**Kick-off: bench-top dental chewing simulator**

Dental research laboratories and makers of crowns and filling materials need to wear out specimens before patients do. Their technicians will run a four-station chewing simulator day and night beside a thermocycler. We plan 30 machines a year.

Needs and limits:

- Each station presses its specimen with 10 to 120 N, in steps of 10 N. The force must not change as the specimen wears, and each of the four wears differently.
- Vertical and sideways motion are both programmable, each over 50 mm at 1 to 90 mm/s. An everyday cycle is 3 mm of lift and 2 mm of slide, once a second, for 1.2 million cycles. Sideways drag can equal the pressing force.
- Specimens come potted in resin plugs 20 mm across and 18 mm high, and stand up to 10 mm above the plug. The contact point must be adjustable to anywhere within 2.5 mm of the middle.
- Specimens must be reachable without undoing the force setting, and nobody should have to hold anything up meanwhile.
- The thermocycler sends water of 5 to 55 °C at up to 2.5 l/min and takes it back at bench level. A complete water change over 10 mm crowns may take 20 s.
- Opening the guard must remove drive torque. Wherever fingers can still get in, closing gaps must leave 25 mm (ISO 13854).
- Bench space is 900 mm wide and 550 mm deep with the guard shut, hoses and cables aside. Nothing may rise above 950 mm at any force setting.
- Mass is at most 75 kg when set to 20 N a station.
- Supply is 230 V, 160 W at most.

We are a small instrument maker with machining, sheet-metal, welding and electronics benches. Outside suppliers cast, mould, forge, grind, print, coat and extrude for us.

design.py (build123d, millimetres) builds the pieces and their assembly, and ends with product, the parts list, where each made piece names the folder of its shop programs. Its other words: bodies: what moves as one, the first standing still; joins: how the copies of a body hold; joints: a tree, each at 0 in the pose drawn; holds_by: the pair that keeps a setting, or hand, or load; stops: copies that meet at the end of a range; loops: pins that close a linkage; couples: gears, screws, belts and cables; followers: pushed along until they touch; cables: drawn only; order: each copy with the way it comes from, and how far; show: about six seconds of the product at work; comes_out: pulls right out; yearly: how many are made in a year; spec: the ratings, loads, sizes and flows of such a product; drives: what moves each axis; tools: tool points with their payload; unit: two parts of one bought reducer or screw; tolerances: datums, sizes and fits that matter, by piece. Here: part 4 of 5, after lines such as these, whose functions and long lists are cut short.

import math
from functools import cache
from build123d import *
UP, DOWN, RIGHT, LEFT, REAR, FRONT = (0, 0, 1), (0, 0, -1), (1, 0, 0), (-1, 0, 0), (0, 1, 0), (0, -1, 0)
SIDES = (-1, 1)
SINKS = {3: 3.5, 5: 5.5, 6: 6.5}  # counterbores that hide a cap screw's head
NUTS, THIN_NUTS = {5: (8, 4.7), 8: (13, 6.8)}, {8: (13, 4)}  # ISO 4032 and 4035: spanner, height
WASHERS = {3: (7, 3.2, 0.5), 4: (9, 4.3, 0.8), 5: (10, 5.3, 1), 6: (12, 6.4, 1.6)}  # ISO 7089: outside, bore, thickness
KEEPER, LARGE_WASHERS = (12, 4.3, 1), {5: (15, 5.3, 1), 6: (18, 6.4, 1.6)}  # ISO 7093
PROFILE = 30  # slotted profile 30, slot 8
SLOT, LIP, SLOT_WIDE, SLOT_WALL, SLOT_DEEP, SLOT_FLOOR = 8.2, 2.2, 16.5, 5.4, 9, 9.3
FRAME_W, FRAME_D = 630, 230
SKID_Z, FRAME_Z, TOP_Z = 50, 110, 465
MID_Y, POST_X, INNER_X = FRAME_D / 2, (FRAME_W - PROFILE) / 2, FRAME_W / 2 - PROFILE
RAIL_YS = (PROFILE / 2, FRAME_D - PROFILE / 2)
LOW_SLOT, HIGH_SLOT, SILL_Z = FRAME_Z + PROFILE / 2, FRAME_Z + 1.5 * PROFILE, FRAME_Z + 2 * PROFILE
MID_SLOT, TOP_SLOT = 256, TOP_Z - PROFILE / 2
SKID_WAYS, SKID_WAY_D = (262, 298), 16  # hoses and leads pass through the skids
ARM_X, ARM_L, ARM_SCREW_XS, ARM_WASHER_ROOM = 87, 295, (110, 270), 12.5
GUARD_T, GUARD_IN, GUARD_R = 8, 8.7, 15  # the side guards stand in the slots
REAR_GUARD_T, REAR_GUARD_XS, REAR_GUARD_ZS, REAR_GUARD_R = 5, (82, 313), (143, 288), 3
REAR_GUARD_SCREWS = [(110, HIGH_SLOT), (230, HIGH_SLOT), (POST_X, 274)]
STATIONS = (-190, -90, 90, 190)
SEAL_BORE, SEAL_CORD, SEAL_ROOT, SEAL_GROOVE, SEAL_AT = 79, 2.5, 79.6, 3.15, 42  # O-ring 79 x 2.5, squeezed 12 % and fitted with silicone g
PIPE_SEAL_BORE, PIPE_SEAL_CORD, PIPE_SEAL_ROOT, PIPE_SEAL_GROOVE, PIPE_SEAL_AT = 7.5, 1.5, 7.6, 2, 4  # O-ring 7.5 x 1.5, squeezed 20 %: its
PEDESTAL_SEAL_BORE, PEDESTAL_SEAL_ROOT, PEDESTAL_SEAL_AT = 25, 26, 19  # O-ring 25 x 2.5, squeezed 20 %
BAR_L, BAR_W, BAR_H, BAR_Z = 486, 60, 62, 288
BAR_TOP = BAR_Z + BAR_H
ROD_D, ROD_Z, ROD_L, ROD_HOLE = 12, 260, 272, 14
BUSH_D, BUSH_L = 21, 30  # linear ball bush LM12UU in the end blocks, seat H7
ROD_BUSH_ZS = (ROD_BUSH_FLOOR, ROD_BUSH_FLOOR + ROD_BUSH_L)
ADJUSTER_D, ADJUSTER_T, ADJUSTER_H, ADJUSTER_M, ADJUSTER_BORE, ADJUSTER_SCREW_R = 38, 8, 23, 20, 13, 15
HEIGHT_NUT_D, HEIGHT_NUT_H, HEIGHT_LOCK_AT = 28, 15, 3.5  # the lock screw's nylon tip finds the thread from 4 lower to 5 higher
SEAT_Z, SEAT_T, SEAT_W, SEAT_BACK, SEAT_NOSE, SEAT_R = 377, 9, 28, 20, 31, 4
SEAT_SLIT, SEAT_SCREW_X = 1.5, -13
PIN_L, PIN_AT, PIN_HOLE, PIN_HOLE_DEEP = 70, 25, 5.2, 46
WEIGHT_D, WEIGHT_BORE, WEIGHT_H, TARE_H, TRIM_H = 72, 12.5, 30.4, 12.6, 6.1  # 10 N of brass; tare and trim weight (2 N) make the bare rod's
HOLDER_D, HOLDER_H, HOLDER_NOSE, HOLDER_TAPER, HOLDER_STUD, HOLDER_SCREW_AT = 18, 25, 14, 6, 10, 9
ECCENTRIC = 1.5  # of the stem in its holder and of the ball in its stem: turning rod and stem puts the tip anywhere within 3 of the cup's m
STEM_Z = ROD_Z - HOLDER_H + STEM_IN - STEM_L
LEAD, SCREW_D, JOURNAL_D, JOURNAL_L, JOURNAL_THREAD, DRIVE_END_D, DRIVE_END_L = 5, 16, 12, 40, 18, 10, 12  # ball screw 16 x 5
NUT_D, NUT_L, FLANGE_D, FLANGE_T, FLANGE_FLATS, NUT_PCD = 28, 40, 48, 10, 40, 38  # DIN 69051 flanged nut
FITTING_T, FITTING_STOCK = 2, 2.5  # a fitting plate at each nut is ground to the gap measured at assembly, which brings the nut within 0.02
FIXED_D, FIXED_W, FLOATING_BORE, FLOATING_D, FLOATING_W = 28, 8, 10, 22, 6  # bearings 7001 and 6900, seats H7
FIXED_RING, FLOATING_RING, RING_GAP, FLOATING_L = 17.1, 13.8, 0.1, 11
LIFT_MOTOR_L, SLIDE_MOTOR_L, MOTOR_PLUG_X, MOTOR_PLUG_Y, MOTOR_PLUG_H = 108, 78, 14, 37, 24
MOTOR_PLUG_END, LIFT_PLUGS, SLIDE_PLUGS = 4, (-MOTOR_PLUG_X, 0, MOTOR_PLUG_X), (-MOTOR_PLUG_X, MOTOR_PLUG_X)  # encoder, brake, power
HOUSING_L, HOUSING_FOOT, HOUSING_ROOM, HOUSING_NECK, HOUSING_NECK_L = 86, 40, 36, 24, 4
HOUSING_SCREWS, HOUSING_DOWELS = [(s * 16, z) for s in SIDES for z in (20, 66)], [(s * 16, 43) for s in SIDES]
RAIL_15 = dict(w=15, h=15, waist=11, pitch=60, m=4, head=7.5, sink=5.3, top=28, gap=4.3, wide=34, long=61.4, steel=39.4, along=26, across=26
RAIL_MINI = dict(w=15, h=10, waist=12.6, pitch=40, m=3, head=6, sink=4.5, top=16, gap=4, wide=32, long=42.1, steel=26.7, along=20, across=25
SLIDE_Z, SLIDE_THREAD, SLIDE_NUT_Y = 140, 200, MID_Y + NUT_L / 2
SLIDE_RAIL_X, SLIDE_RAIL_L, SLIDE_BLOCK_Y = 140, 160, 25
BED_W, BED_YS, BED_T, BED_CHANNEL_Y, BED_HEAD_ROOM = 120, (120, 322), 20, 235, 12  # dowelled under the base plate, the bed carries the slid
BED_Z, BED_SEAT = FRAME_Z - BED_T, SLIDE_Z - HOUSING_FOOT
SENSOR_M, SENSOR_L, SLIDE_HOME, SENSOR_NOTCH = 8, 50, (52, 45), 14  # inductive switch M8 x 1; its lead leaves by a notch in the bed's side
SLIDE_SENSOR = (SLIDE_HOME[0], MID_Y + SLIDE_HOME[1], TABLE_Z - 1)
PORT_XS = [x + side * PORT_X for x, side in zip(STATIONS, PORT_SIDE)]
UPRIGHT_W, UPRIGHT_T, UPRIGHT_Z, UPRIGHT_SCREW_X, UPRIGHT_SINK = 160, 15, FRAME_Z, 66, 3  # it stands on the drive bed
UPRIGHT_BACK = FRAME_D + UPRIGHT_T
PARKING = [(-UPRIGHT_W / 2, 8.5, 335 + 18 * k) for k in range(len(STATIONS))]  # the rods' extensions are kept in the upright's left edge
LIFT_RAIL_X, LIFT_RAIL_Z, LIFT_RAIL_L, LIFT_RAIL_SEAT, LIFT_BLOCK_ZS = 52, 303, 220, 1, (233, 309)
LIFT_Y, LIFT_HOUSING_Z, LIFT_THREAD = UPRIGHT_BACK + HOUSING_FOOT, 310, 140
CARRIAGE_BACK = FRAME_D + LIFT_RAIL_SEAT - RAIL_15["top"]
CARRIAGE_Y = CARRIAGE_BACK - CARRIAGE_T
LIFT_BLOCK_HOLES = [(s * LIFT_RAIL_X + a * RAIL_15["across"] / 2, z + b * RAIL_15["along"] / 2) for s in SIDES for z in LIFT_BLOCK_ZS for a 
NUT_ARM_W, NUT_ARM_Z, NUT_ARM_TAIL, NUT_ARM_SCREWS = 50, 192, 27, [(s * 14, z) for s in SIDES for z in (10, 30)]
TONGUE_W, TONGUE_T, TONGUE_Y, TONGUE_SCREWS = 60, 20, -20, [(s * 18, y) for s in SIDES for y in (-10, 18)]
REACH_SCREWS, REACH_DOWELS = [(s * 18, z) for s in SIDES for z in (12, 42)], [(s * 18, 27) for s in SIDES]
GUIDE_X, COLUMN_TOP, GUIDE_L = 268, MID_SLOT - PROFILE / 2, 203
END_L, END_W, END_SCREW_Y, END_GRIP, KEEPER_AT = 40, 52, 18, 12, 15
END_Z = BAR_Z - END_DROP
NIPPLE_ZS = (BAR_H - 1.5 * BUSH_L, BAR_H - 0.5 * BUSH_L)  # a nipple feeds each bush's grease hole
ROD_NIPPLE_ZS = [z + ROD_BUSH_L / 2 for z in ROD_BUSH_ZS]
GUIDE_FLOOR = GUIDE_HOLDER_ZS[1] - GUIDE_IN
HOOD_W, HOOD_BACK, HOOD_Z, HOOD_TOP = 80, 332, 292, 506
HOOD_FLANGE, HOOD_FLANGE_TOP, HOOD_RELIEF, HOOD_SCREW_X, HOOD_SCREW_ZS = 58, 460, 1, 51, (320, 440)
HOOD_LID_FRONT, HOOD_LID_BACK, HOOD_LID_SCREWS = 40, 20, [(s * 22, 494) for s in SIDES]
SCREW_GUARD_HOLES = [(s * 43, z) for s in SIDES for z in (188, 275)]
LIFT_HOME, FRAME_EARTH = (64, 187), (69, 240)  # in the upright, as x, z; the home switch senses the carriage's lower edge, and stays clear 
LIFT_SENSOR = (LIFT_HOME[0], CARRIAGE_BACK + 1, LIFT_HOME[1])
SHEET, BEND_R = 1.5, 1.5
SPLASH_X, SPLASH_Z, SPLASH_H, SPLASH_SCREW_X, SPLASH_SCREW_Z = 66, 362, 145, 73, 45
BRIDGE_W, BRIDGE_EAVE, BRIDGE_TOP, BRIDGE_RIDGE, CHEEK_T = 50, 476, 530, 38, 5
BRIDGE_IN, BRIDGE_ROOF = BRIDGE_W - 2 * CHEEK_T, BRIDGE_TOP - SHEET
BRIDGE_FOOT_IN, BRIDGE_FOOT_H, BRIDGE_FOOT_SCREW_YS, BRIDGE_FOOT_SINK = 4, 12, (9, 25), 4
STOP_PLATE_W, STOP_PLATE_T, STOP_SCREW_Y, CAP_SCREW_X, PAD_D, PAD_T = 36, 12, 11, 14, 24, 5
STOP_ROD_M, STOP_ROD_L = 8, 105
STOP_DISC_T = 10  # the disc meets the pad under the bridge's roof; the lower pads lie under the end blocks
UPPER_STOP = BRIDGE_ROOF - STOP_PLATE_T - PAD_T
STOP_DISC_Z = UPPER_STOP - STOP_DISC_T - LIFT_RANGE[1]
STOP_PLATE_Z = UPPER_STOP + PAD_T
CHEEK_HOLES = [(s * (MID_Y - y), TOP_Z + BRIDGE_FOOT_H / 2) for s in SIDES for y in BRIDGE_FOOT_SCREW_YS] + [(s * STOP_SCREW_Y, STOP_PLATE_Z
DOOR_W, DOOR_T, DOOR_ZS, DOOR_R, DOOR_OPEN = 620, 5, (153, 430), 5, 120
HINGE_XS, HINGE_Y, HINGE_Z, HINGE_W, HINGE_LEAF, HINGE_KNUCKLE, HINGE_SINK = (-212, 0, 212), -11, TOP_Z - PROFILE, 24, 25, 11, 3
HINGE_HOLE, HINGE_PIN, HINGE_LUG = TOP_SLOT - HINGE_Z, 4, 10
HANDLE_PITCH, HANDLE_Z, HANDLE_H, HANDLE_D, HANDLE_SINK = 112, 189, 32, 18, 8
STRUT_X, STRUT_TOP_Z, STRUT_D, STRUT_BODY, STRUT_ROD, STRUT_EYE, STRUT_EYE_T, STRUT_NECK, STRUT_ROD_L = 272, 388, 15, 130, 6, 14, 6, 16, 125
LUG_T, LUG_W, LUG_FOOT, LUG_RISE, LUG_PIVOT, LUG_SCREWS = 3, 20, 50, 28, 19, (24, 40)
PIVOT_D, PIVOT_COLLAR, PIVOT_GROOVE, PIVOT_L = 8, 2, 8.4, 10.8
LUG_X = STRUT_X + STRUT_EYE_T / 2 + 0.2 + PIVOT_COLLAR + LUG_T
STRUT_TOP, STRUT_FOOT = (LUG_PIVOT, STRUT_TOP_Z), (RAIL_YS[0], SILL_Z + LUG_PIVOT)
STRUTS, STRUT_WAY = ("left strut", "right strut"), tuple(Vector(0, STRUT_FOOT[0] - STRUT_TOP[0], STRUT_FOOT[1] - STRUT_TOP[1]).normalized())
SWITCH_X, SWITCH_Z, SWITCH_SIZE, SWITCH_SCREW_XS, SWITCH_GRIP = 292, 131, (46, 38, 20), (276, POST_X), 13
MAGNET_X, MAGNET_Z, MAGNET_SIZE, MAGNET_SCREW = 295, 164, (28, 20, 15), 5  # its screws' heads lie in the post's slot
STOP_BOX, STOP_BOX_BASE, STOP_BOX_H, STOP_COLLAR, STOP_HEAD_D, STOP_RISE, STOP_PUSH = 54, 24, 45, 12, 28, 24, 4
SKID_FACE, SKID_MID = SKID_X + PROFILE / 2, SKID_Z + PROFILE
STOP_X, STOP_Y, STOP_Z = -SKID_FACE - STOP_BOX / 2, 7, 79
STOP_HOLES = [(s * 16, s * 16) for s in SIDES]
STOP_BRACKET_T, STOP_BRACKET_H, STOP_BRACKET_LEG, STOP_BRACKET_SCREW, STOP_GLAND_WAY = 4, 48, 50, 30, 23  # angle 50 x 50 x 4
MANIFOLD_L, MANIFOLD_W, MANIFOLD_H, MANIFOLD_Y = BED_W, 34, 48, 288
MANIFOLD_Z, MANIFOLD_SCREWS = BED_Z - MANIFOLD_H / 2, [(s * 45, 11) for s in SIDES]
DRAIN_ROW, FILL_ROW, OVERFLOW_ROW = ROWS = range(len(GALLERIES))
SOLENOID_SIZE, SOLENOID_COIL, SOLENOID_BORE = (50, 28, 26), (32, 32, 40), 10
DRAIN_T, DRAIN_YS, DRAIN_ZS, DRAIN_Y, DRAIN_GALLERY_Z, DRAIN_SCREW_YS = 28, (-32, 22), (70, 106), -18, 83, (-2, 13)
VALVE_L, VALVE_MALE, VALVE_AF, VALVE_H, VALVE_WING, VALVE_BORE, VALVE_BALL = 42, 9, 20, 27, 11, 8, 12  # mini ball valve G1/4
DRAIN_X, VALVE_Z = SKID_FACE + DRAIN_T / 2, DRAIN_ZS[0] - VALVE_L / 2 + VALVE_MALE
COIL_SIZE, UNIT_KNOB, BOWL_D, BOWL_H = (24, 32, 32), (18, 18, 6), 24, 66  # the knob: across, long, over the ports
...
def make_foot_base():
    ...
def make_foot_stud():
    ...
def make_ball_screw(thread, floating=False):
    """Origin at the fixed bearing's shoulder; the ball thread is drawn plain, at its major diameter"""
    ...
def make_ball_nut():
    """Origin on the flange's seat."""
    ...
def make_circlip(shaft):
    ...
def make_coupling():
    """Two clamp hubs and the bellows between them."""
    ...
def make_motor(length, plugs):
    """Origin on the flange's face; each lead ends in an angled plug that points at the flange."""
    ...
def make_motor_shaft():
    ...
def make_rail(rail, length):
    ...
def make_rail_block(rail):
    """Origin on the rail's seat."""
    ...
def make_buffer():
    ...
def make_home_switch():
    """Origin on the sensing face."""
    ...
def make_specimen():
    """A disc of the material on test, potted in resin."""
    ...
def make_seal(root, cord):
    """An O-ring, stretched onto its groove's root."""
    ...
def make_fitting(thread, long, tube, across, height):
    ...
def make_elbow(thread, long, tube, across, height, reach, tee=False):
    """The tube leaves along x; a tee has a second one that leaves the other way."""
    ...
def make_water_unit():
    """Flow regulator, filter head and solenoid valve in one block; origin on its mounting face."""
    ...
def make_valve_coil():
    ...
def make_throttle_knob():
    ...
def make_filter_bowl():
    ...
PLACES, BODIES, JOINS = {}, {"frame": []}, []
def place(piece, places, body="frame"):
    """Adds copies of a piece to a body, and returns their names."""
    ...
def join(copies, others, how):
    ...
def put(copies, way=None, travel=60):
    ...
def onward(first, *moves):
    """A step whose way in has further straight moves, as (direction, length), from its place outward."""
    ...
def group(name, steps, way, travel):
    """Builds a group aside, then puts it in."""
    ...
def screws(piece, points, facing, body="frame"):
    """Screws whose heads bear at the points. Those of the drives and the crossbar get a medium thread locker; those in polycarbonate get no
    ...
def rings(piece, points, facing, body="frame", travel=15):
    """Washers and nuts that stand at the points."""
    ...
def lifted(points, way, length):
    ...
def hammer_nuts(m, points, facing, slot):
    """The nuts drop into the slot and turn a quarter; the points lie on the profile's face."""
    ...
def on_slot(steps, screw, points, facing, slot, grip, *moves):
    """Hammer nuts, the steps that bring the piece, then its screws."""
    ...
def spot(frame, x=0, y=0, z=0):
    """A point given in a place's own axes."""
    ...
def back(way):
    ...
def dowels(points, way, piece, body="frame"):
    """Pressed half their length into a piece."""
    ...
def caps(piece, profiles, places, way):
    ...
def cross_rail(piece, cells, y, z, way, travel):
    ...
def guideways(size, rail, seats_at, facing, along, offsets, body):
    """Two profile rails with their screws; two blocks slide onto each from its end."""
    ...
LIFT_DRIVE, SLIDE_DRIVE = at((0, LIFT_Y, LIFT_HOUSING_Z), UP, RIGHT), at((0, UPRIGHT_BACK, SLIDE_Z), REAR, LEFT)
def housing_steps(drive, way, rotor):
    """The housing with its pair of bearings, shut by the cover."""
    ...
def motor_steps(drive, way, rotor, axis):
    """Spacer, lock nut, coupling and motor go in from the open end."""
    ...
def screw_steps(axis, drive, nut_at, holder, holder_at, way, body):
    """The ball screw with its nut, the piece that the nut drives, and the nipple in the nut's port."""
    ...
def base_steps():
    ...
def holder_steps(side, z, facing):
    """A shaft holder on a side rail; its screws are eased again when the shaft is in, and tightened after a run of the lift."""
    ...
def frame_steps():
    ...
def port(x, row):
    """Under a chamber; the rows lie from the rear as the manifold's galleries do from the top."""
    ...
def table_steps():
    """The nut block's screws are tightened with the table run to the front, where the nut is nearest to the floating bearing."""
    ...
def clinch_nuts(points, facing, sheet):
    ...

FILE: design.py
def column_steps():
    """The nut arm's screws are tightened with the lift parked, where the nut is nearest to the bearings."""
    nut_at = at((0, LIFT_Y, NUT_ARM_Z), UP, RIGHT)
    lift = housing_steps(LIFT_DRIVE, UP, "lift rotor")
    lift += [dowels([spot(LIFT_DRIVE, x, -HOUSING_FOOT, z) for x, z in HOUSING_DOWELS], FRONT, "Drive housing-1"),
             *group("lift screw", screw_steps("Lift", LIFT_DRIVE, nut_at, "Nut arm", Pos(0, LIFT_Y, NUT_ARM_Z), UP, "crossbar"), DOWN, 65),
             *motor_steps(LIFT_DRIVE, UP, "lift rotor", "Lift")]
    carriage = [put(place("Carriage arm", [Pos(0, MID_Y, BAR_Z)], "crossbar")),
                dowels([(x, CARRIAGE_Y, BAR_Z + z) for x, z in REACH_DOWELS], REAR, "Carriage arm-1", "crossbar"),
                put(place("Carriage plate", [Pos(0, CARRIAGE_Y, 0)], "crossbar"), REAR, 15),
                screws("Cap screw M6x25", [(x, CARRIAGE_BACK, BAR_Z + z) for x, z in REACH_SCREWS], REAR, "crossbar")]
    seats_at = [(s * LIFT_RAIL_X, FRAME_D + LIFT_RAIL_SEAT, LIFT_RAIL_Z) for s in SIDES]
    return [put(place("Upright", [Pos(0, FRAME_D, 0)])), *guideways("Lift", RAIL_15, seats_at, FRONT, UP, [z - LIFT_RAIL_Z for z in LIFT_BLOCK_ZS], "crossbar"),
            *group("lift drive", lift, REAR, 60), screws("Cap screw M6x25", [(x, FRAME_D, LIFT_HOUSING_Z + z) for x, z in HOUSING_SCREWS], FRONT),
            *group("carriage", carriage, FRONT, 30), screws("Cap screw M4x16", [(x, CARRIAGE_Y, z) for x, z in LIFT_BLOCK_HOLES], FRONT, "crossbar"),
            put(place("Lift fitting plate", [at((0, CARRIAGE_BACK + FITTING_T, NUT_ARM_Z + NUT_L / 2), FRONT, RIGHT)], "crossbar"), DOWN, NUT_L + 10),
            screws("Cap screw M6x25", [(x, CARRIAGE_Y, NUT_ARM_Z + z) for x, z in NUT_ARM_SCREWS], FRONT, "crossbar"),
            *[put(place("Splash sheet", [at((0, FRAME_D + (SHEET if s > 0 else 0), SPLASH_Z), (0, -s, 0), (s, 0, 0))]), (s, 0, 0), 20) for s in SIDES],
            screws("Button screw M4x8", [(s * SPLASH_SCREW_X, FRAME_D, SPLASH_Z + t * SPLASH_SCREW_Z) for s in SIDES for t in SIDES], FRONT)]


def lift_steps():
    on_posts = [(s * POST_X, FRAME_D, SPLASH_Z + t * SPLASH_SCREW_Z) for s in SIDES for t in SIDES]
    on_rails = [(s * UPRIGHT_SCREW_X, FRAME_D, z) for s in SIDES for z in (LOW_SLOT, HIGH_SLOT, TOP_SLOT)]
    column = on_slot(group("column", column_steps(), REAR, 160), "Cap screw M6x20", on_rails, REAR, RIGHT, UPRIGHT_T - UPRIGHT_SINK)
    earth = [(FRAME_EARTH[0], UPRIGHT_BACK + k * WASHERS[5][2], FRAME_EARTH[1]) for k in range(3)]
    return [*on_slot(column, "Button screw M5x8", on_posts, REAR, UP, SHEET),
            *group("slide bearings", housing_steps(SLIDE_DRIVE, REAR, "slide rotor"), REAR, 100), screws("Cap screw M6x20", [(x, y, BED_Z) for x, y in BED_HOUSING_SCREWS], DOWN),
            *motor_steps(SLIDE_DRIVE, REAR, "slide rotor", "Slide"), rings("Rod extension", lifted(PARKING, REAR, FRAME_D), LEFT),
            put(place("Home switch", [at(LIFT_SENSOR, FRONT)]), REAR, 55), rings("Thin nut M8x1", [(LIFT_HOME[0], UPRIGHT_BACK, LIFT_HOME[1])], REAR),
            rings("Toothed washer", earth[:1], REAR), put(place("Earth lug", [at(earth[1], REAR, UP)]), REAR, 15), screws("Button screw M5x8", earth[2:], REAR), *cover_steps()]


def cover_steps():
    """With the hood off, the screw guard lifts clear of the slide motor's plugs and comes away to the rear."""
    hood = place("Motor hood", [Pos(0, UPRIGHT_BACK, 0)])
    steps = [onward(put(place("Screw guard", [Pos(0, UPRIGHT_BACK, 0)]), UP, 15), (REAR, 80)), screws("Button screw M4x8", [(x, UPRIGHT_BACK + SHEET, z) for x, z in SCREW_GUARD_HOLES], REAR),
             *group("hood", [put(hood), clinch_nuts([(x, HOOD_BACK - SHEET, z) for x, z in HOOD_LID_SCREWS], FRONT, hood)], REAR, 95),
             screws("Button screw M4x8", [(s * HOOD_SCREW_X, UPRIGHT_BACK + SHEET, z) for s in SIDES for z in HOOD_SCREW_ZS], REAR),
             put(place("Hood lid", [Pos(0, UPRIGHT_BACK, 0)]), UP, 45), screws("Button screw M3x6", [(x, HOOD_BACK + SHEET, z) for x, z in HOOD_LID_SCREWS], REAR)]
    for side in SIDES:
        points = [(side * x, FRAME_D, z) for x, z in REAR_GUARD_SCREWS]
        steps += [*hammer_nuts(5, points[:-1], REAR, RIGHT), *hammer_nuts(5, points[-1:], REAR, UP),
                  put(place("Rear guard", [at((0, FRAME_D + (REAR_GUARD_T if side > 0 else 0), 0), (0, -side, 0), (side, 0, 0))]), REAR, 20),
                  rings("Large washer M5", lifted(points, REAR, REAR_GUARD_T), REAR), screws("Button screw M5x12", lifted(points, REAR, REAR_GUARD_T + LARGE_WASHERS[5][2]), REAR)]
    return steps


# ---------------------------------------------------------------- crossbar
def bushes(xs, top):
    return [rings("Ball bush", [(x, MID_Y, top - k * BUSH_L) for x in xs], UP, "crossbar", 65) for k in (2, 1)]


def station_steps(number, x):
    body = f"rod {number}"
    on = lambda piece, z: place(piece, [Pos(x, MID_Y, z)], body)
    rod, stem = on("Load rod", ROD_Z), place("Tip stem", [Pos(x, MID_Y - ECCENTRIC, STEM_Z)], body)
    tip = [put(rod), put(on("Tip holder", ROD_Z - HOLDER_H), DOWN, 15), put(stem, DOWN, 18), put(join(on("Tip ball", STEM_Z), stem, "glue"), DOWN, 8),
           screws("Set screw M4x5", [(x, MID_Y - ECCENTRIC + STEM_R + 5, ROD_Z - HOLDER_H + HOLDER_SCREW_AT)], REAR, body)]
    frame = at((x, MID_Y, SEAT_Z), UP, (outward(x), 0, 0))
    seat = join(place("Weight seat", [frame], body), rod, "clamp")
    clamp = [put(seat), put(join(place("Dowel 5x70", [frame * Pos(PIN_AT, 0, SEAT_T - PIN_L)], body), seat, "press"), DOWN, 15),
             screws("Cap screw M4x25", [spot(frame, SEAT_SCREW_X, -SEAT_W / 2, SEAT_T / 2)], (0, -outward(x), 0), body)]
    return group(body, tip, DOWN, 260) + group(f"seat {number}", clamp, UP, 230)


def crossbar_steps():
    tops = [(x, MID_Y, BAR_TOP) for x in STATIONS]
    nut_z = SEAT_Z - HEIGHT_NUT_H
    locks = [at((x, MID_Y + ADJUSTER_M / 2, nut_z + HEIGHT_LOCK_AT), REAR) for x in STATIONS]
    steps = [put(place("Crossbar", [Pos(0, MID_Y, BAR_Z)], "crossbar")), *[rings("Rod bush", [(x, MID_Y, BAR_Z + z) for x in STATIONS], UP, "crossbar", 65) for z in ROD_BUSH_ZS],
             put(place("Adjuster base", [Pos(p) for p in tops], "crossbar"), UP, 10),
             screws("Countersunk screw M3x16", [(x + s * ADJUSTER_SCREW_R, MID_Y, BAR_TOP + ADJUSTER_T) for x in STATIONS for s in SIDES], UP, "crossbar"),
             put(place("Height nut", [Pos(x, MID_Y, nut_z) for x in STATIONS], "crossbar"), UP, 12),
             *[put(place("Lock screw", [lock], "crossbar") + place("Lock screw tip", [lock], "crossbar"), REAR, 8) for lock in locks],
             rings("Grease nipple", [(x, MID_Y + BAR_W / 2, BAR_Z + z) for x in STATIONS for z in ROD_NIPPLE_ZS], REAR, "crossbar")]
    for side in SIDES:
        frame, out = at((side * GUIDE_X, MID_Y, END_Z), UP, (side, 0, 0)), (side, 0, 0)
        keeper = [spot(frame, -KEEPER_AT, 0, BAR_H)]
        steps += [put(place("End block", [frame], "crossbar"), out, 10),
                  screws("Cap screw M6x25", [(side * (BAR_L / 2 + END_GRIP), MID_Y + s * END_SCREW_Y, END_Z + BAR_H / 2) for s in SIDES], out, "crossbar"),
                  *bushes([side * GUIDE_X], END_Z + BAR_H), rings("Keeper washer", keeper, UP, "crossbar"), screws("Button screw M4x8", lifted(keeper, UP, KEEPER[2]), UP, "crossbar"),
                  *[rings("Grease nipple", [spot(frame, 0, s * END_W / 2, z)], (0, s * side, 0), "crossbar") for s, z in zip((1, -1), NIPPLE_ZS)]]
    for number, x in enumerate(STATIONS, 1):
        steps += station_steps(number, x)
    return steps


def load_steps():
    steps = [*group("crossbar", crossbar_steps(), UP, 250), screws("Cap screw M6x50", [(x, MID_Y + y, BAR_TOP - SINKS[6]) for x, y in TONGUE_SCREWS], UP, "crossbar")]
    for side in SIDES:
        foot = (side * GUIDE_X, MID_Y, MID_SLOT + GUIDE_FLOOR)
        steps += [rings("Guide shaft", [foot], UP, travel=GUIDE_L + 20), *holder_steps(side, TOP_SLOT, DOWN), screws("Set screw M5x10", [step(foot, UP, GUIDE_L + 10)], UP)]
    for number, x in enumerate(STATIONS, 1):
        below = [f"Weight seat-{number}"]
        for piece, z in (("Tare weight", 0), ("Trim weight", TARE_H), ("Weight", TARE_H + TRIM_H)):
            below = join(place(piece, [Pos(x, MID_Y, SEAT_Z + SEAT_T + z)], f"rod {number}"), below, "rests")
            steps.append(put(below, UP, 150))
    return steps


# ---------------------------------------------------------------- bridge
def stop_steps():
    """The stop plate with the pad under it."""
    plate = place("Stop plate", [Pos(0, MID_Y, STOP_PLATE_Z)])
    return [put(plate), put(join(place("Stop pad", [Pos(0, MID_Y, UPPER_STOP)]), plate, "glue"), DOWN, 10)]


def cheek_screws(points):
    return [screws("Button screw M4x12", [(s * BRIDGE_W / 2, MID_Y + y, z) for y, z in points], (s, 0, 0)) for s in SIDES]


def bridge_steps():
    posts = [f"Post-{k + 1}" for k in range(len(PLACES["Post"]))]
    corners = [(s * POST_X, y) for s in SIDES for y in RAIL_YS]
    feet = put(place("Bridge foot", [at((0, MID_Y + s * MID_Y, TOP_Z), UP, (-s, 0, 0)) for s in SIDES]), UP, 20)
    cheek = lambda s: put(place("Bridge cheek", [at((s * BRIDGE_IN / 2, MID_Y, 0), (s, 0, 0), (0, s, 0))]), UP, 100)
    rod = [put(place(f"Threaded rod M8x{STOP_ROD_L}", [Pos(0, MID_Y, STOP_DISC_Z + STOP_DISC_T - 0.5)], "crossbar")), put(place("Stop disc", [Pos(0, MID_Y, STOP_DISC_Z)], "crossbar"), UP, 15),
           screws("Set screw M4x5", [(0, MID_Y + STOP_ROD_M / 2 + 5, STOP_DISC_Z + STOP_DISC_T / 2)], REAR, "crossbar")]
    return [*cross_rail("Top rail", 1, RAIL_YS[0], TOP_SLOT, UP, 40),
            caps("Post cap", posts, [Pos(x, y, TOP_Z) for x, y in corners], UP), caps("Post cap", posts, [at((x, y, FRAME_Z), DOWN, RIGHT) for x, y in corners], DOWN),
            *on_slot([feet], "Cap screw M6x16", [(0, y, TOP_Z) for y in RAIL_YS], UP, RIGHT, BRIDGE_FOOT_H - BRIDGE_FOOT_SINK),
            rings("Nut M8", [(0, MID_Y, BAR_TOP)], UP, "crossbar"), *group("stop rod", rod, UP, STOP_ROD_L + 5),
            cheek(-1), cheek(1), *cheek_screws(CHEEK_HOLES[:-2]), *group("upper stop", stop_steps(), UP, 25), *cheek_screws(CHEEK_HOLES[-2:]),
            put(place("Bridge cap", [Pos(0, MID_Y, 0)]), UP, 70), screws("Button screw M4x8", [(s * CAP_SCREW_X, MID_Y, BRIDGE_TOP) for s in SIDES], UP)]


# ---------------------------------------------------------------- door
def bolts(screw, m, heads, grip, on_pane=True):
    """Screws from the front through the door, dry and only snug: large washers spread their force on the pane, and nylon rings lock the nuts."""
    behind = lifted(heads, REAR, grip)
    washers = [rings(f"Large washer M{m}", behind, REAR, "door")] if on_pane else []
    return [screws(screw, heads, FRONT, "door"), *washers, rings(f"Lock nut M{m}", lifted(behind, REAR, LARGE_WASHERS[m][2] * len(washers)), REAR, "door")]


LUG_HOLES = [s * (LUG_X - x) for s in SIDES for x in LUG_SCREWS]


def lug_steps(y, z, facing, body):
    """Each lug gets its pivot on the bench; a circlip later holds the gas spring's eye on it."""
    steps = []
    for side in SIDES:
        frame, out = at((side * LUG_X, y, z), facing, (-side, 0, 0)), (side, 0, 0)
        lug = [put(place("Strut lug", [frame], body)), screws("Button screw M5x12", [spot(frame, 0, 0, LUG_PIVOT)], out, body), rings("Strut pivot", [spot(frame, LUG_T, 0, LUG_PIVOT)], back(out), body, 20)]
        steps += group(f"{body} lug {side}", lug, facing, 20)
    return steps


def strut_steps():
    steps = []
    for side, name in zip(SIDES, STRUTS):
        x, inward = side * STRUT_X, (-side, 0, 0)
        spring = place("Gas spring tube", [at((x, *STRUT_TOP), STRUT_WAY, RIGHT)], f"{name} tube") + place("Gas spring rod", [at((x, *STRUT_FOOT), back(STRUT_WAY), RIGHT)], f"{name} rod")
        steps.append(onward(put(spring, inward, 25), (REAR, 30), (UP, 300)))
        for (y, z), body in ((STRUT_TOP, "door"), (STRUT_FOOT, "frame")):
            steps.append(onward(rings("Circlip 8", [(side * (LUG_X - LUG_T - PIVOT_GROOVE), y, z)], inward, body), (REAR, 35), (UP, TOP_Z + 20 - z)))
    return steps


def door_steps():
    hinges = [Pos(x, HINGE_Y, HINGE_Z) for x in HINGE_XS]
    lugs, magnet, washer = [(x, -DOOR_T, STRUT_TOP_Z) for x in LUG_HOLES], [(POST_X, 0, MAGNET_Z + s * MAGNET_SCREW) for s in SIDES], LARGE_WASHERS[5][2]
    door = [put(place("Door", [at((0, 0, 0), FRONT, RIGHT)], "door")), put(place("Hinge frame leaf", hinges) + place("Hinge door leaf", hinges, "door"), FRONT, 20),
            *bolts("Button screw M5x16", 5, [(x, HINGE_Y + HINGE_SINK, HINGE_Z - HINGE_HOLE) for x in HINGE_XS], -HINGE_Y - HINGE_SINK),
            put(place("Handle", [at((0, -DOOR_T, HANDLE_Z), FRONT, RIGHT)], "door"), FRONT, 20),
            *bolts("Cap screw M6x40", 6, [(s * HANDLE_PITCH / 2, HANDLE_SINK - HANDLE_H - DOOR_T, HANDLE_Z) for s in SIDES], HANDLE_H - HANDLE_SINK + DOOR_T),
            *lug_steps(0, STRUT_TOP_Z, REAR, "door"), rings("Large washer M5", lugs, FRONT, "door"), *bolts("Button screw M5x16", 5, lifted(lugs, FRONT, washer), washer + DOOR_T + LUG_T, on_pane=False),
            put(place("Door magnet", [at((MAGNET_X, -DOOR_T, MAGNET_Z), FRONT, RIGHT)], "door"), FRONT, 20),
            rings("Washer M3", magnet, REAR, "door"), screws("Button screw M3x12", lifted(magnet, REAR, WASHERS[3][2]), REAR, "door")]
    steps = on_slot(group("door", door, FRONT, 40), "Button screw M5x16", [(x, 0, TOP_SLOT) for x in HINGE_XS], FRONT, RIGHT, -HINGE_Y - HINGE_SINK) + strut_steps()
    sill, post = [(x, 0, LOW_SLOT) for x in SWITCH_SCREW_XS]
    return steps + [*hammer_nuts(5, [sill], FRONT, RIGHT), *hammer_nuts(5, [post], FRONT, UP), put(place("Door switch", [at((SWITCH_X, 0, SWITCH_Z), FRONT, RIGHT)]), FRONT, 20),
                    screws("Button screw M5x20", lifted([sill, post], FRONT, SWITCH_GRIP), FRONT)]


# ---------------------------------------------------------------- stop button and water
def stop_button_steps():
    frame = at((STOP_X, STOP_Y, STOP_Z), FRONT, RIGHT)
    unit = place("Stop box", [frame]) + place("Stop collar", [frame * Pos(0, 0, STOP_BOX_H)]) + place("Stop button", [frame * Pos(0, 0, STOP_BOX_H + STOP_PUSH)], "stop button")
    box = [put(place("Stop bracket", [at((-SKID_FACE, STOP_Y, STOP_Z), UP, REAR)])), put(unit, FRONT, 20),
           screws("Button screw M4x12", [spot(frame, x, y, -STOP_BRACKET_T) for x, y in STOP_HOLES], REAR), rings("Gland", [spot(frame)], REAR)]
    return on_slot(group("stop box", box, LEFT, 70), "Button screw M5x12", [(-SKID_FACE, STOP_Y + STOP_BRACKET_SCREW, SKID_MID + z) for z in cores(2)], LEFT, REAR, STOP_BRACKET_T)

MANIFOLD = Pos(0, MANIFOLD_Y, MANIFOLD_Z)
DRAIN_END, FILL_END, OVERFLOW_END = (spot(MANIFOLD, *gallery_end(row)) for row in ROWS)


def water_steps():
    """The manifold gets its solenoid and its fittings on the bench."""
    manifold = [put(place("Manifold", [MANIFOLD])), put(place("Drain solenoid", [Pos(DRAIN_END)]), RIGHT, 15), rings("Drain fitting", [step(DRAIN_END, RIGHT, SOLENOID_SIZE[0]), OVERFLOW_END], RIGHT),
                put(place("Supply elbow", [at(FILL_END, LEFT, REAR)]), LEFT, 10), *[rings("Chamber fitting", [spot(MANIFOLD, *p) for p in gallery_ports(row)], FRONT) for row in ROWS]]
    steps = [*group("manifold", manifold, DOWN, 30), screws("Cap screw M5x60", [spot(MANIFOLD, x, y, -MANIFOLD_H / 2) for x, y in MANIFOLD_SCREWS], DOWN)]
    valve = Pos(DRAIN_X, DRAIN_Y, VALVE_Z)
    drain = [put(place("Drain block", [Pos(DRAIN_X, DRAIN_Y, 0)])), rings("Drain fitting", [(DRAIN_X, DRAIN_YS[1], DRAIN_GALLERY_Z)], REAR),
             put(place("Drain valve", [valve]) + place("Valve handle", [valve], "valve handle"), DOWN, 15), put(place("Drain tee", [valve * at((0, 0, -VALVE_L / 2), DOWN, FRONT)]), DOWN, 10)]
    steps += on_slot(group("drain", drain, RIGHT, 60), "Cap screw M5x35", [(SKID_FACE, y, SKID_MID + PROFILE / 2) for y in DRAIN_SCREW_YS], RIGHT, REAR, DRAIN_T)
    clip_at = (FRAME_W / 2, CONDUIT_Y - CLIP_TAB, HIGH_SLOT)
    return steps + on_slot([put(place("Conduit clip", [at(clip_at, RIGHT, REAR)]), RIGHT, 20)], "Button screw M5x10", [clip_at], RIGHT, REAR, CLIP_T)


def water_unit_steps():
    frame = Pos(UNIT_X, UNIT_Y, UNIT_Z)
    parts = {"Water unit": frame, "Valve coil": frame * Pos(UNIT_PORT - 1, 0, UNIT_SIZE[2] / 2), "Throttle knob": frame * at((UNIT_SIZE[0], 0, UNIT_KNOB[2]), RIGHT), "Filter bowl": frame * at((UNIT_PORT, 0, -UNIT_SIZE[2] / 2), DOWN)}
    unit = [put([copy for piece, where in parts.items() for copy in place(piece, [where])]),
            *[put(place("Supply elbow", [frame * at((UNIT_PORT, s * UNIT_SIZE[1] / 2, 0), (0, s, 0), DOWN)]), (0, s, 0), 10) for s in SIDES]]
    inside = [spot(frame, -GUARD_T, 0, s * UNIT_SCREW) for s in SIDES]
    return [*group("water unit", unit, RIGHT, 30), onward(rings("Washer M4", inside, LEFT, travel=20), (FRONT, FRAME_D)),
            onward(screws("Cap screw M4x16", lifted(inside, LEFT, WASHERS[4][2]), LEFT), (LEFT, 20), (FRONT, FRAME_D))]


# ---------------------------------------------------------------- cabinet
def on_plate(middle, depth=0, offset=(0, 0)):
    """A point over the mounting plate; the offset is as the fitter sees it."""
    return middle[0] - offset[0], PLATE_Y + depth, middle[1] + offset[1]


def mounted(middles, depth=0, x=LEFT):
    return [at(on_plate(middle, depth), REAR, x) for middle in middles]


def panel_steps():
    heads = lambda middles, pattern, depth: [on_plate(middle, depth, offset) for middle in middles for offset in pattern]
    rail = place("DIN rail", mounted([DIN_RAIL]))
    steps = [put(place("Mounting plate", mounted([(CABINET_X, CABINET_Z)], -PLATE_T))), put(rail, REAR, 15), screws("Button screw M4x6", heads([DIN_RAIL], DIN_HOLES, DIN_T), REAR),
             *[put(join(place(name, mounted([(x, DIN_RAIL[1])])), rail, "snap"), REAR, 20) for name, (x, _, _) in DIN_UNITS.items()],
             put(place("Supply 48 V", mounted([SUPPLY_48], x=RIGHT)) + place("Supply 24 V", mounted([SUPPLY_24], x=RIGHT)), REAR, 20),
             screws("Button screw M4x8", heads([SUPPLY_48], SUPPLY_48_HOLES, -PLATE_T), FRONT), screws("Button screw M3x6", heads([SUPPLY_24], SUPPLY_24_HOLES, -PLATE_T), FRONT),
             put(place("Servo drive", mounted(SERVO_DRIVES)) + place("Computer", mounted([COMPUTER])), REAR, 20),
             screws("Button screw M4x6", heads(SERVO_DRIVES, SERVO_DRIVE_HOLES, EAR_T) + heads([COMPUTER], COMPUTER_HOLES, EAR_T), REAR)]
    return steps + [rings("Standoff", heads([BOARD], BOARD_HOLES, 0), REAR), put(place("IO board", mounted([BOARD], STANDOFF_H)), REAR, 20),
                    screws("Button screw M3x6", heads([BOARD], BOARD_HOLES, STANDOFF_H + BOARD_T), REAR)]


def lid_screws(depth):
    return [(CABINET_X + x, CABINET_Y + depth, CABINET_Z + z) for x, z in LID_SCREWS]


def cabinet_steps():
    frame = at((CABINET_RIGHT, ISOLATOR_Y, ISOLATOR_Z), RIGHT, REAR)
    front = ISOLATOR_BASE + ISOLATOR_LID
    parts = {"Isolator base": 0, "Isolator lid": ISOLATOR_BASE, "Isolator plate": front}
    knob = place("Isolator knob", [frame * Pos(0, 0, front + ISOLATOR_PLATE[2])], "isolator knob")
    box = place("Cabinet", [at((CABINET_X, CABINET_Y, CABINET_Z), REAR, LEFT)])
    floor, roof = (join(place(piece, [Pos(CABINET_X, CABINET_Y, CABINET_FLOOR + z)]), box, "weld") for piece, z in (("Cabinet floor", 0), ("Cabinet roof", CABINET_H - SHEET)))
    studs = join(place(f"Clinch stud M{STUD_M}x{STUD_L}", [at((x, CABINET_Y, z), REAR) for x, z in PLATE_STUDS]), box, "press")
    standoffs = join(place(f"Clinch standoff M3x{LID_STANDOFF}", [at(p, REAR) for p in lid_screws(CABINET_WALL - SHEET)]), box, "press")
    steps = [put(box), put(floor, DOWN, 10), put(roof, UP, 10), put(studs, FRONT, STUD_L + 2), put(standoffs, FRONT, LID_STANDOFF + 2),
             put([copy for piece, z in parts.items() for copy in place(piece, [frame * Pos(0, 0, z)])] + knob, RIGHT, 20),
             onward(screws("Button screw M4x10", [spot(frame, 0, s * ISOLATOR_SCREW, -SHEET) for s in SIDES], LEFT), (LEFT, CABINET_RETURN), (REAR, CABINET_D)),
             put(place("Gland", [at(p, DOWN, REAR) for p in ISOLATOR_GLANDS]), DOWN, 15)]
    for points, out in (([(CABINET_LEFT, *p) for p in LEFT_GLANDS], LEFT), ([(CABINET_RIGHT, *p) for p in RIGHT_GLANDS], RIGHT), ([FLOOR_GLAND], DOWN)):
        steps += [rings("Gland", points, out), rings("Gland nut", lifted(points, out, -SHEET), back(out))]
    return steps


def fan_steps():
    fan = put(place("Fan", [at((CABINET_LEFT + SHEET, FAN_Y, FAN_Z), RIGHT, REAR)]), REAR, 10)
    return [onward(fan, (RIGHT, CABINET_RETURN), (REAR, 100)), rings("Fan screw", [(CABINET_LEFT, FAN_Y + a, FAN_Z + b) for a, b in FAN_HOLES], LEFT)]


def earth_steps(head, inward, along, *moves):
    """A stud through a wall, whose coat is masked there; the lug points along a direction."""
    nut = SHEET + NUTS[5][1]
    stack = (("Nut M5", SHEET), ("Earth lug", nut), ("Toothed washer", nut + WASHERS[5][2]), ("Nut M5", nut + 2 * WASHERS[5][2]))
    return [screws("Button screw M5x16", [head], back(inward)), *[onward(put(place(piece, [at(step(head, inward, z), inward, along)]), inward, 15), *moves) for piece, z in stack]]


def electrics_steps():
    levels = (LOW_SLOT, TOP_SLOT)
    arms = place("Cabinet arm", [at((ARM_X, FRAME_D + PROFILE / 2, z), RIGHT, REAR) for z in levels])
    on_rails = [(x, FRAME_D, z) for x in ARM_SCREW_XS for z in levels]
    steps = on_slot([put(arms, REAR, 20), rings("Washer M6", lifted(on_rails, REAR, PROFILE - SLOT_DEEP), REAR)], "Cap screw M6x30", on_rails, REAR, RIGHT, PROFILE - SLOT_DEEP + WASHERS[6][2])
    steps.append(caps("Post cap", arms, [at((ARM_X + ARM_L, FRAME_D + PROFILE / 2, z), RIGHT, REAR) for z in levels], RIGHT))
    low, high = ([(x, CABINET_Y, z) for x, z in CABINET_SCREWS if z == level] for level in levels)
    cabinet, hang = group("cabinet", cabinet_steps(), UP, KEYHOLE_DROP)
    on_studs = lambda piece, y: rings(piece, [(x, y, z) for x, z in PLATE_STUDS], REAR, travel=CABINET_D)
    steps += [*hammer_nuts(6, low + high, REAR, RIGHT), screws("Cap screw M6x10", lifted(high, REAR, SHEET), REAR), cabinet, onward(hang, (REAR, 30)),
              onward(screws("Cap screw M6x10", lifted(low, REAR, SHEET), REAR), (REAR, CABINET_D)), on_studs("Plate spacer", CABINET_Y + SHEET),
              *group("panel", panel_steps(), REAR, CABINET_D), on_studs("Toothed washer", PLATE_Y), on_studs("Nut M5", PLATE_Y + WASHERS[STUD_M][2])]
    outside = at((CABINET_X, CABINET_Y + CABINET_D, CABINET_Z), FRONT, RIGHT)
    cover = place("Cabinet lid", [outside])
    lid = [put(cover), put(join(place("Lid gasket", [outside * Pos(0, 0, SHEET)]), cover, "glue"), FRONT, LID_RIM), *earth_steps((LID_EARTH[0], CABINET_Y + CABINET_D, LID_EARTH[1]), FRONT, UP)]
    return steps + [*fan_steps(), *earth_steps((*EARTH_AT, CABINET_FLOOR), UP, RIGHT, (REAR, 70)),
                    *group("cabinet lid", lid, REAR, 30), screws("Button screw M3x6", lid_screws(CABINET_D), REAR),
                    put(place("Water coupler", [at(COUPLER_AT, COUPLER_WAY)]) + place("Control plug", [at(CONTROL_PLUG_AT, CONTROL_PLUG_WAY)]) + place("Mains plug", [at(MAINS_PLUG_AT, REAR, RIGHT)]), UP, 30)]


ORDER = base_steps() + frame_steps() + water_unit_steps() + table_steps() + lift_steps() + load_steps() + bridge_steps() + door_steps() + stop_button_steps() + electrics_steps() + water_steps()


# ================================================================ leads and hoses
def lead(d, finish, *corners, moving=0):
    """A lead or hose along straight runs, bent to a little over three diameters at the corners; its first points ride on the table."""
    corners = [Vector(c) for c in corners]
    ways = [(b - a).normalized() for a, b in zip(corners, corners[1:])]
    points = [(corners[0], ways[0])]
    for corner, before, after in zip(corners[1:], ways, ways[1:]):
        tangent = BEND * d * math.tan(math.radians(before.get_angle(after)) / 2)
        points += [(corner - before * tangent, before), (corner + after * tangent, after)]
    points.append((corners[-1], ways[-1]))
    return {"d": d, "finish": finish, "through": [["table" if k < moving else "frame", [round(v, 2) for v in p], [round(v, 3) for v in way]] for k, (p, way) in enumerate(points)]}


def over(point, level):
    return point[0], level, point[2]


def into(end, level):
    """The way from a level behind the units into a terminal."""
    return [over(end[-1], level), *end[::-1]]


def link(d, finish, start, end, level):
    """A lead between two terminals in the cabinet."""
    return lead(d, finish, *into(start, level)[::-1], *into(end, level))


def through_wall(gland, end, level):
    """The way from a gland in the left wall to a terminal."""
    turn = (CABINET_LEFT + 28, *LEFT_GLANDS[gland])
    return [turn, *([over(turn, level)] if level - turn[1] > 38 else []), *into(end, level)]


def terminal(name, row, offset=0, tier=0):
    """A clamp in the top or bottom face of a rail unit, and the corner at which its wire turns to the rear."""
    (x, _, depth), (under, straight) = DIN_UNITS[name], DIN_TIERS[tier]
    clamp = on_plate((x, DIN_RAIL[1]), depth - DIN_SHOULDER - under, (offset, row * DIN_UNIT_H / 2))
    return [clamp, step(clamp, UP, row * straight)]


def supply_terminal(middle, size, offset):
    return [on_plate(middle, SUPPLY_STRIP, ((SUPPLY_STEP - size[0]) / 2, offset))]


def drive_socket(axis, name, aside=0):
    return [step(on_plate(SERVO_DRIVES[axis], SERVO_DRIVE_SIZE[2] + SOCKET_H, SERVO_SOCKETS[name]), RIGHT, aside)]


def computer_socket(name):
    return [on_plate(COMPUTER, COMPUTER_SIZE[2] + SOCKET_H, COMPUTER_SOCKETS[name])]


def board_plug(name):
    return [on_plate(BOARD, STANDOFF_H + BOARD_T + 9, BOARD_PLUGS[name])]


BLACK, GREY, ORANGE, GREEN, RED, BLUE, EARTH, CLEAR_HOSE = "black rubber", "grey plastic", "#d96a1a plastic", "#2f8f4e plastic", "#b8261c plastic", "#27408b plastic", "#9fbf2a plastic", "#c9cdd0 polyurethane hose"
TOP, BOTTOM = 1, -1


def mains_leads():
    """The cord ends on the mains terminals, its earth core on their bridged earth ways; only live and neutral go on to the breaker."""
    (x, front, z), (_, rear, _) = ISOLATOR_GLANDS
    y, level = RIGHT_GLANDS[0]
    mains = lambda row, offset, tier=0: terminal("Mains terminals", row, offset, tier)
    loop, inside = CABINET_RIGHT + GLAND_H + 20, CABINET_RIGHT - 28
    rise = SHEET + NUTS[5][1] + EARTH_BARREL_R
    lug, lid = (EARTH_AT[0] + EARTH_LUG_L, EARTH_AT[1], CABINET_FLOOR + rise), (LID_EARTH[0], CABINET_Y + CABINET_D - rise, LID_EARTH[1] + EARTH_LUG_L)
    frame = (FRAME_EARTH[0], UPRIGHT_BACK + WASHERS[5][2] + EARTH_BARREL_R, FRAME_EARTH[1] + EARTH_LUG_L)
    return [lead(7, BLACK, (x, rear, z + GLAND_SOCKET), (x, rear, z - 35), step(MAINS_PLUG_AT, FRONT, 28), MAINS_PLUG_AT),
            lead(6, BLACK, (x, front, z + GLAND_SOCKET), (x, front, z - 35), (loop, y, level + 28), (loop, y, level), (inside, y, level), (inside, 376, level + 30), *into(mains(TOP, -17, 1), 376)),
            link(5, GREY, mains(TOP, -1), terminal("Circuit breaker", TOP), 350),
            link(5, GREY, terminal("Circuit breaker", BOTTOM, -6), terminal("Mains filter", BOTTOM), 346), link(5, GREY, terminal("Mains filter", TOP, -4), mains(TOP, -8), 339),
            link(5, GREY, mains(TOP, 13), supply_terminal(SUPPLY_48, SUPPLY_48_SIZE, 18), 395), link(5, GREY, mains(TOP, 6), supply_terminal(SUPPLY_24, SUPPLY_24_SIZE, 18), 338),
            lead(3, EARTH, *into(mains(BOTTOM, 21), lug[1])[::-1], step(lug, RIGHT, 25), lug),
            lead(3, EARTH, *into(mains(BOTTOM, 14), lid[1])[::-1], step(lid, LEFT, 40), step(step(lid, LEFT, 40), UP, 70), step(lid, UP, 70), lid),
            lead(4.5, EARTH, frame, (*frame[:2], LEFT_GLANDS[10][1]), (frame[0], *LEFT_GLANDS[10]), (CABINET_LEFT + 28, *LEFT_GLANDS[10]), (CABINET_LEFT + 50, 380, 338), *into(mains(TOP, 20), 394))]


def cabinet_leads():
    spur = lambda row, offset: terminal("Terminal block", row, offset)
    fan = (CABINET_LEFT + SHEET + FAN_T - 2, FAN_Y, FAN_Z - FAN_SQ / 2)
    return [*[link(4, RED, supply_terminal(SUPPLY_48, SUPPLY_48_SIZE, -12 * k - 6), drive_socket(k, "supply"), 372) for k in (0, 1)],
            link(4, BLUE, supply_terminal(SUPPLY_24, SUPPLY_24_SIZE, -18), spur(TOP, -8), 384),
            link(3, BLUE, spur(BOTTOM, -10), computer_socket("supply"), 394), link(3, BLUE, spur(TOP, 0), terminal("Motion controller", TOP, -14), 368),
            link(3, BLUE, spur(BOTTOM, -3), terminal("Safety relay", BOTTOM, -8), 383), link(3, BLUE, spur(BOTTOM, 8), board_plug("supply"), 362),
            link(4, GREEN, computer_socket("bus"), terminal("Motion controller", BOTTOM, -20), 384), link(4, GREY, terminal("Motion controller", BOTTOM, 20), board_plug("controller"), 352),
            link(4, GREEN, terminal("Motion controller", TOP, 24), drive_socket(0, "bus", -4), 382), link(4, GREEN, drive_socket(0, "bus", 4), drive_socket(1, "bus"), 380),
            *[link(3, RED, terminal("Safety relay", TOP, 8 - 16 * k), drive_socket(k, "safety"), 368) for k in (0, 1)],
            link(3, GREY, terminal("Motion controller", TOP, 8, 1), terminal("Safety relay", TOP, 8, 1), 338),
            link(3, BLUE, board_plug("brake"), terminal("Safety relay", BOTTOM, 0), 366), link(3, BLUE, board_plug("valve"), terminal("Safety relay", BOTTOM, 8), 389),
            lead(3, BLACK, fan, (fan[0], FAN_Y, 440), (fan[0] + 10, 342, 400), (fan[0] + 10, 342, 205), *into(board_plug("fan"), 300))]


def machine_leads():
    """Each passes one gland of the cabinet; none moves with an axis."""
    y, z = zip(*LEFT_GLANDS)
    lift = lambda k: spot(LIFT_DRIVE, LIFT_PLUGS[k], MOTOR_PLUG_Y, HOUSING_L + LIFT_MOTOR_L - MOTOR_PLUG_END - MOTOR_PLUG_H)
    slide = lambda k: spot(SLIDE_DRIVE, SLIDE_PLUGS[k], MOTOR_PLUG_Y, HOUSING_L + SLIDE_MOTOR_L - MOTOR_PLUG_END - MOTOR_PLUG_H)
    down = lambda plug, gland: (plug, (plug[0], y[gland], z[gland]))
    up = lambda plug, gland: (plug, (plug[0], y[gland], plug[2]), (plug[0], y[gland], z[gland]))
    rise = lambda x, start, gland: ((x, *start), (x, y[gland], start[1]), (x, y[gland], z[gland]))
    relay = lambda row, offset: terminal("Safety relay", row, offset, 1)
    way, home, side = (SKID_WAYS[0], SKID_MID), step(LIFT_SENSOR, REAR, SENSOR_L), UNIT_X + UNIT_PORT
    coil, behind, door = UNIT_Z + UNIT_SIZE[2] / 2 + 20, UPRIGHT_BACK + 7, SWITCH_X + 14
    solenoid, low = spot(Pos(DRAIN_END), (SOLENOID_SIZE[0] + SOLENOID_COIL[0]) / 2, -SOLENOID_COIL[2], -10), MANIFOLD_Z
    sensor, beside = step(SLIDE_SENSOR, DOWN, SENSOR_L), BED_W / 2 + 20
    cy, cz = RIGHT_GLANDS[1]
    return [lead(6, ORANGE, *down(lift(2), 6), *through_wall(6, drive_socket(0, "motor"), 386)), lead(5, GREEN, *down(lift(0), 2), *through_wall(2, drive_socket(0, "encoder"), 393)),
            lead(4.5, BLACK, *down(lift(1), 4), *through_wall(4, relay(BOTTOM, 8), 344)),
            lead(6, ORANGE, *up(slide(0), 5), *through_wall(5, drive_socket(1, "motor"), 380)), lead(5, GREEN, *up(slide(1), 7), *through_wall(7, drive_socket(1, "encoder"), 390)),
            lead(4.5, BLACK, home, over(home, 285), (home[0], 285, 255), (home[0], y[9], z[9]), *through_wall(9, board_plug("lift home"), 352)),
            lead(4.5, BLACK, sensor, step(sensor, DOWN, 14), (beside, sensor[1], sensor[2] - 14), (beside, 215, 103), (beside, 337, 103), (50, 337, 103), (50, 337, 135), (50, y[3], z[3]),
                 *through_wall(3, board_plug("slide home"), 394)),
            lead(4.5, BLACK, (side, UNIT_Y + COIL_SIZE[1] / 2, coil), (side, behind, coil), *rise(64, (behind, coil), 8), *through_wall(8, relay(BOTTOM, -8), 376)),
            lead(4.5, BLACK, solenoid, (FLOOR_GLAND[0], solenoid[1], low), (*FLOOR_GLAND[:2], low), *into(board_plug("drain"), FLOOR_GLAND[1])),
            lead(5, BLACK, (STOP_X, STOP_Y - GLAND_SOCKET, STOP_Z), (STOP_X, STOP_Y + 60, STOP_Z), (STOP_X, *way), (-200, *way), (-120, y[0], 76), (66, y[0], 76), (66, y[0], z[0]), *through_wall(0, relay(BOTTOM, 0), 382)),
            lead(4.5, BLACK, (door, -SWITCH_SIZE[2] / 2, SWITCH_Z - SWITCH_SIZE[1] / 2), (door, -SWITCH_SIZE[2] / 2, 96), (door, y[1], 96), (66, y[1], 96), (66, y[1], z[1]), *through_wall(1, relay(TOP, 0), 338)),
            lead(5, BLACK, *into(terminal("Motion controller", TOP, -24), 348)[::-1], (CABINET_RIGHT - 26, 374, cz), (CABINET_RIGHT - 26, cy, cz), (CABINET_RIGHT + 50, cy, cz), (CABINET_RIGHT + 77, cy - 8, 100),
                 step(CONTROL_PLUG_AT, CONTROL_PLUG_WAY, -24), CONTROL_PLUG_AT)]


def chamber_hoses(row):
    """One row of the chambers' ports. Each hose drops through its liner and lies crosswise under the base plate, so that the slide only swings it."""
    tube, depth = FITTING_CHAMBER[2], FITTING_CHAMBER[4] - TUBE_IN
    result = []
    for x, mouth in zip(PORT_XS, gallery_ports(row)):
        start, end, outer = step(port(x, row), DOWN, depth), step(spot(MANIFOLD, *mouth), FRONT, depth), abs(x) > SLIDE_RAIL_X
        back_to, (y, z) = [(outward(x) * HOSE_BACK_X, *HOSE_BACKS[row])] * outer, (OUTER_CORNERS if outer else INNER_CORNERS)[row]
        level_out = [(end[0], HOSE_LEVEL, end[2])] * (z != end[2])
        result.append(lead(tube, CLEAR_HOSE, start, (*start[:2], HOSE_DROP), *back_to, (end[0], y, z), *level_out, end, moving=3 + 2 * outer))
    return result


def hoses():
    side, mouth, top = UNIT_X + UNIT_PORT, UNIT_Z - ELBOW_G18[5] + TUBE_IN, HIGH_SLOT + 10
    inlet, outlet = (UNIT_Y + s * (UNIT_SIZE[1] / 2 + ELBOW_G18[4]) for s in SIDES)
    feed, (small, large), depth = spot(Pos(FILL_END), -ELBOW_G18[4], ELBOW_G18[5] - TUBE_IN), (ELBOW_G18[2], FITTING_DRAIN[2]), FITTING_DRAIN[4] - TUBE_IN
    drain, overflow = step(DRAIN_END, RIGHT, SOLENOID_SIZE[0] + depth), step(OVERFLOW_END, RIGHT, depth)
    spout, tee, inner, outer = VALVE_Z - VALVE_L / 2 - TEE_G14[4], TEE_G14[5] - TUBE_IN, SKID_FACE - PROFILE - 9, SKID_FACE + 39
    drain_way, feed_way = ((y, SKID_MID) for y in SKID_WAYS)
    return [lead(CONDUIT_D, BLACK, (CONDUIT_X, CONDUIT_Y, top), (CONDUIT_X, CONDUIT_Y, 95), (412, 52, CONDUIT_D / 2), step(COUPLER_AT, COUPLER_WAY, -52), COUPLER_AT),
            lead(small, BLACK, (side, inlet, mouth), (side, inlet, 230), (CONDUIT_X, CONDUIT_Y, top + 20), (CONDUIT_X, CONDUIT_Y, top)),
            lead(small, CLEAR_HOSE, (side, outlet, mouth), (side + 2, outlet, 300), (side + 2, 200, 200), (side + 2, 200, 106), (side + 2, *feed_way), (205, *feed_way), (130, 315, SKID_MID), (60, 340, feed[2]), (feed[0], 340, feed[2]), feed),
            lead(large, CLEAR_HOSE, drain, (160, *drain[1:]), (215, *drain_way), (outer, *drain_way), (outer, 160, SKID_MID), (DRAIN_X, 80, DRAIN_GALLERY_Z), (DRAIN_X, DRAIN_YS[1] + depth, DRAIN_GALLERY_Z)),
            lead(large, CLEAR_HOSE, overflow, (inner, *overflow[1:]), (inner, 190, overflow[2]), (inner, 120, 32), (DRAIN_X, 50, spout), (DRAIN_X, DRAIN_Y + tee, spout)),
            lead(large, CLEAR_HOSE, (DRAIN_X, DRAIN_Y - tee, spout), (DRAIN_X, -75, spout), (DRAIN_X - 8, -145, large / 2), (DRAIN_X + 4, -195, large / 2)),
            *[hose for row in ROWS for hose in chamber_hoses(row)]]


def copies(name, piece):
    return [where * piece for where in PLACES[name]]


if __name__ == "__main__":
    assembly = Compound(children=[
        *copies("Base plate", make_base_plate()),  # Base plate
        *copies("Slot liner", make_slot_liner()),  # Slot liner
        *copies("Guide column", make_guide_column()),  # Guide column
        *copies("Drive bed", make_drive_bed()),  # Drive bed
        *copies("Rail riser", make_rail_riser()),  # Rail riser
        *copies("Slide rail", make_rail(RAIL_MINI, SLIDE_RAIL_L)),  # Slide rail
        *copies("Slide block", make_rail_block(RAIL_MINI)),  # Slide block
        *copies("Screw support", make_screw_support()),  # Screw support
        *copies("Buffer", make_buffer()),  # Buffer
        *copies("Slide screw", make_ball_screw(SLIDE_THREAD, floating=True)),  # Slide screw
        *copies("Slide nut", make_ball_nut()),  # Slide nut
        *copies("Nut block", make_nut_block()),  # Nut block
        *copies("Floating bearing outer ring", make_sleeve(FLOATING_D, FLOATING_RING + RING_GAP, FLOATING_W)),  # Floating bearing outer ring
        *copies("Floating bearing inner ring", make_sleeve(FLOATING_RING, FLOATING_BORE, FLOATING_W)),  # Floating bearing inner ring
        *copies("Circlip 10", make_circlip(FLOATING_BORE)),  # Circlip 10
        *copies("Home switch", make_home_switch()),  # Home switch
        *copies("Skid", make_skid()),  # Skid
        *copies("Foot stud", make_foot_stud()),  # Foot stud
        *copies("Foot base", make_foot_base()),  # Foot base
        *copies("Cable bush", make_cable_bush()),  # Cable bush
        *copies("Skid cap", make_cap(2)),  # Skid cap
        *copies("Rear sill", make_rear_sill()),  # Rear sill
        *copies("Front sill", make_front_sill()),  # Front sill
        *copies("Base bracket", make_base_bracket()),  # Base bracket
        *copies("Post", make_post()),  # Post
        *copies("Side sill", make_side_sill()),  # Side sill
        *copies("Lower guard", make_lower_guard()),  # Lower guard
        *copies("Side rail", make_side_rail()),  # Side rail
        *copies("Left guard", make_left_guard()),  # Left guard
        *copies("Right guard", make_right_guard()),  # Right guard
        *copies("Strut lug", make_strut_lug()),  # Strut lug
        *copies("Strut pivot", make_strut_pivot()),  # Strut pivot
        *copies("Top rail", make_top_rail()),  # Top rail
        *copies("Water unit", make_water_unit()),  # Water unit
        *copies("Valve coil", make_valve_coil()),  # Valve coil
        *copies("Throttle knob", make_throttle_knob()),  # Throttle knob
        *copies("Filter bowl", make_filter_bowl()),  # Filter bowl
        *copies("Supply elbow", make_elbow(*ELBOW_G18)),  # Supply elbow
        *copies("Slide fitting plate", make_slide_fitting_plate()),  # Slide fitting plate
        *copies("Table", make_table()),  # Table
        *copies("Pedestal", make_pedestal()),  # Pedestal
        *copies("Pedestal seal", make_seal(PEDESTAL_SEAL_ROOT, SEAL_CORD)),  # Pedestal seal
        *copies("Chamber base", make_chamber_base()),  # Chamber base
        *copies("Seal", make_seal(SEAL_ROOT, SEAL_CORD)),  # Seal
        *copies("Specimen cup", make_specimen_cup()),  # Specimen cup
        *copies("Nozzle", make_nozzle()),  # Nozzle
        *copies("Standpipe", make_standpipe()),  # Standpipe
        *copies("Standpipe seal", make_seal(PIPE_SEAL_ROOT, PIPE_SEAL_CORD)),  # Standpipe seal
        *copies("Chamber fitting", make_fitting(*FITTING_CHAMBER)),  # Chamber fitting
        *copies("Specimen", make_specimen()),  # Specimen
        *copies("Chamber wall", make_chamber_wall()),  # Chamber wall
        *copies("Drive housing", make_drive_housing()),  # Drive housing
        *copies("Fixed bearing outer ring", make_sleeve(FIXED_D, FIXED_RING + RING_GAP, FIXED_W)),  # Fixed bearing outer ring
        *copies("Fixed bearing inner ring", make_sleeve(FIXED_RING, JOURNAL_D, FIXED_W)),  # Fixed bearing inner ring
        *copies("Bearing cover", make_bearing_cover()),  # Bearing cover
        *copies("Lift screw", make_ball_screw(LIFT_THREAD)),  # Lift screw
        *copies("Lift nut", make_ball_nut()),  # Lift nut

        *copies("Nut arm", make_nut_arm()),  # Nut arm
        *copies("Lift fitting plate", make_lift_fitting_plate()),  # Lift fitting plate
        *copies("Bearing spacer", make_bearing_spacer()),  # Bearing spacer
        *copies("Coupling", make_coupling()),  # Coupling
        *copies("Lift motor", make_motor(LIFT_MOTOR_L, LIFT_PLUGS)),  # Lift motor
        *copies("Lift motor shaft", make_motor_shaft()),  # Lift motor shaft
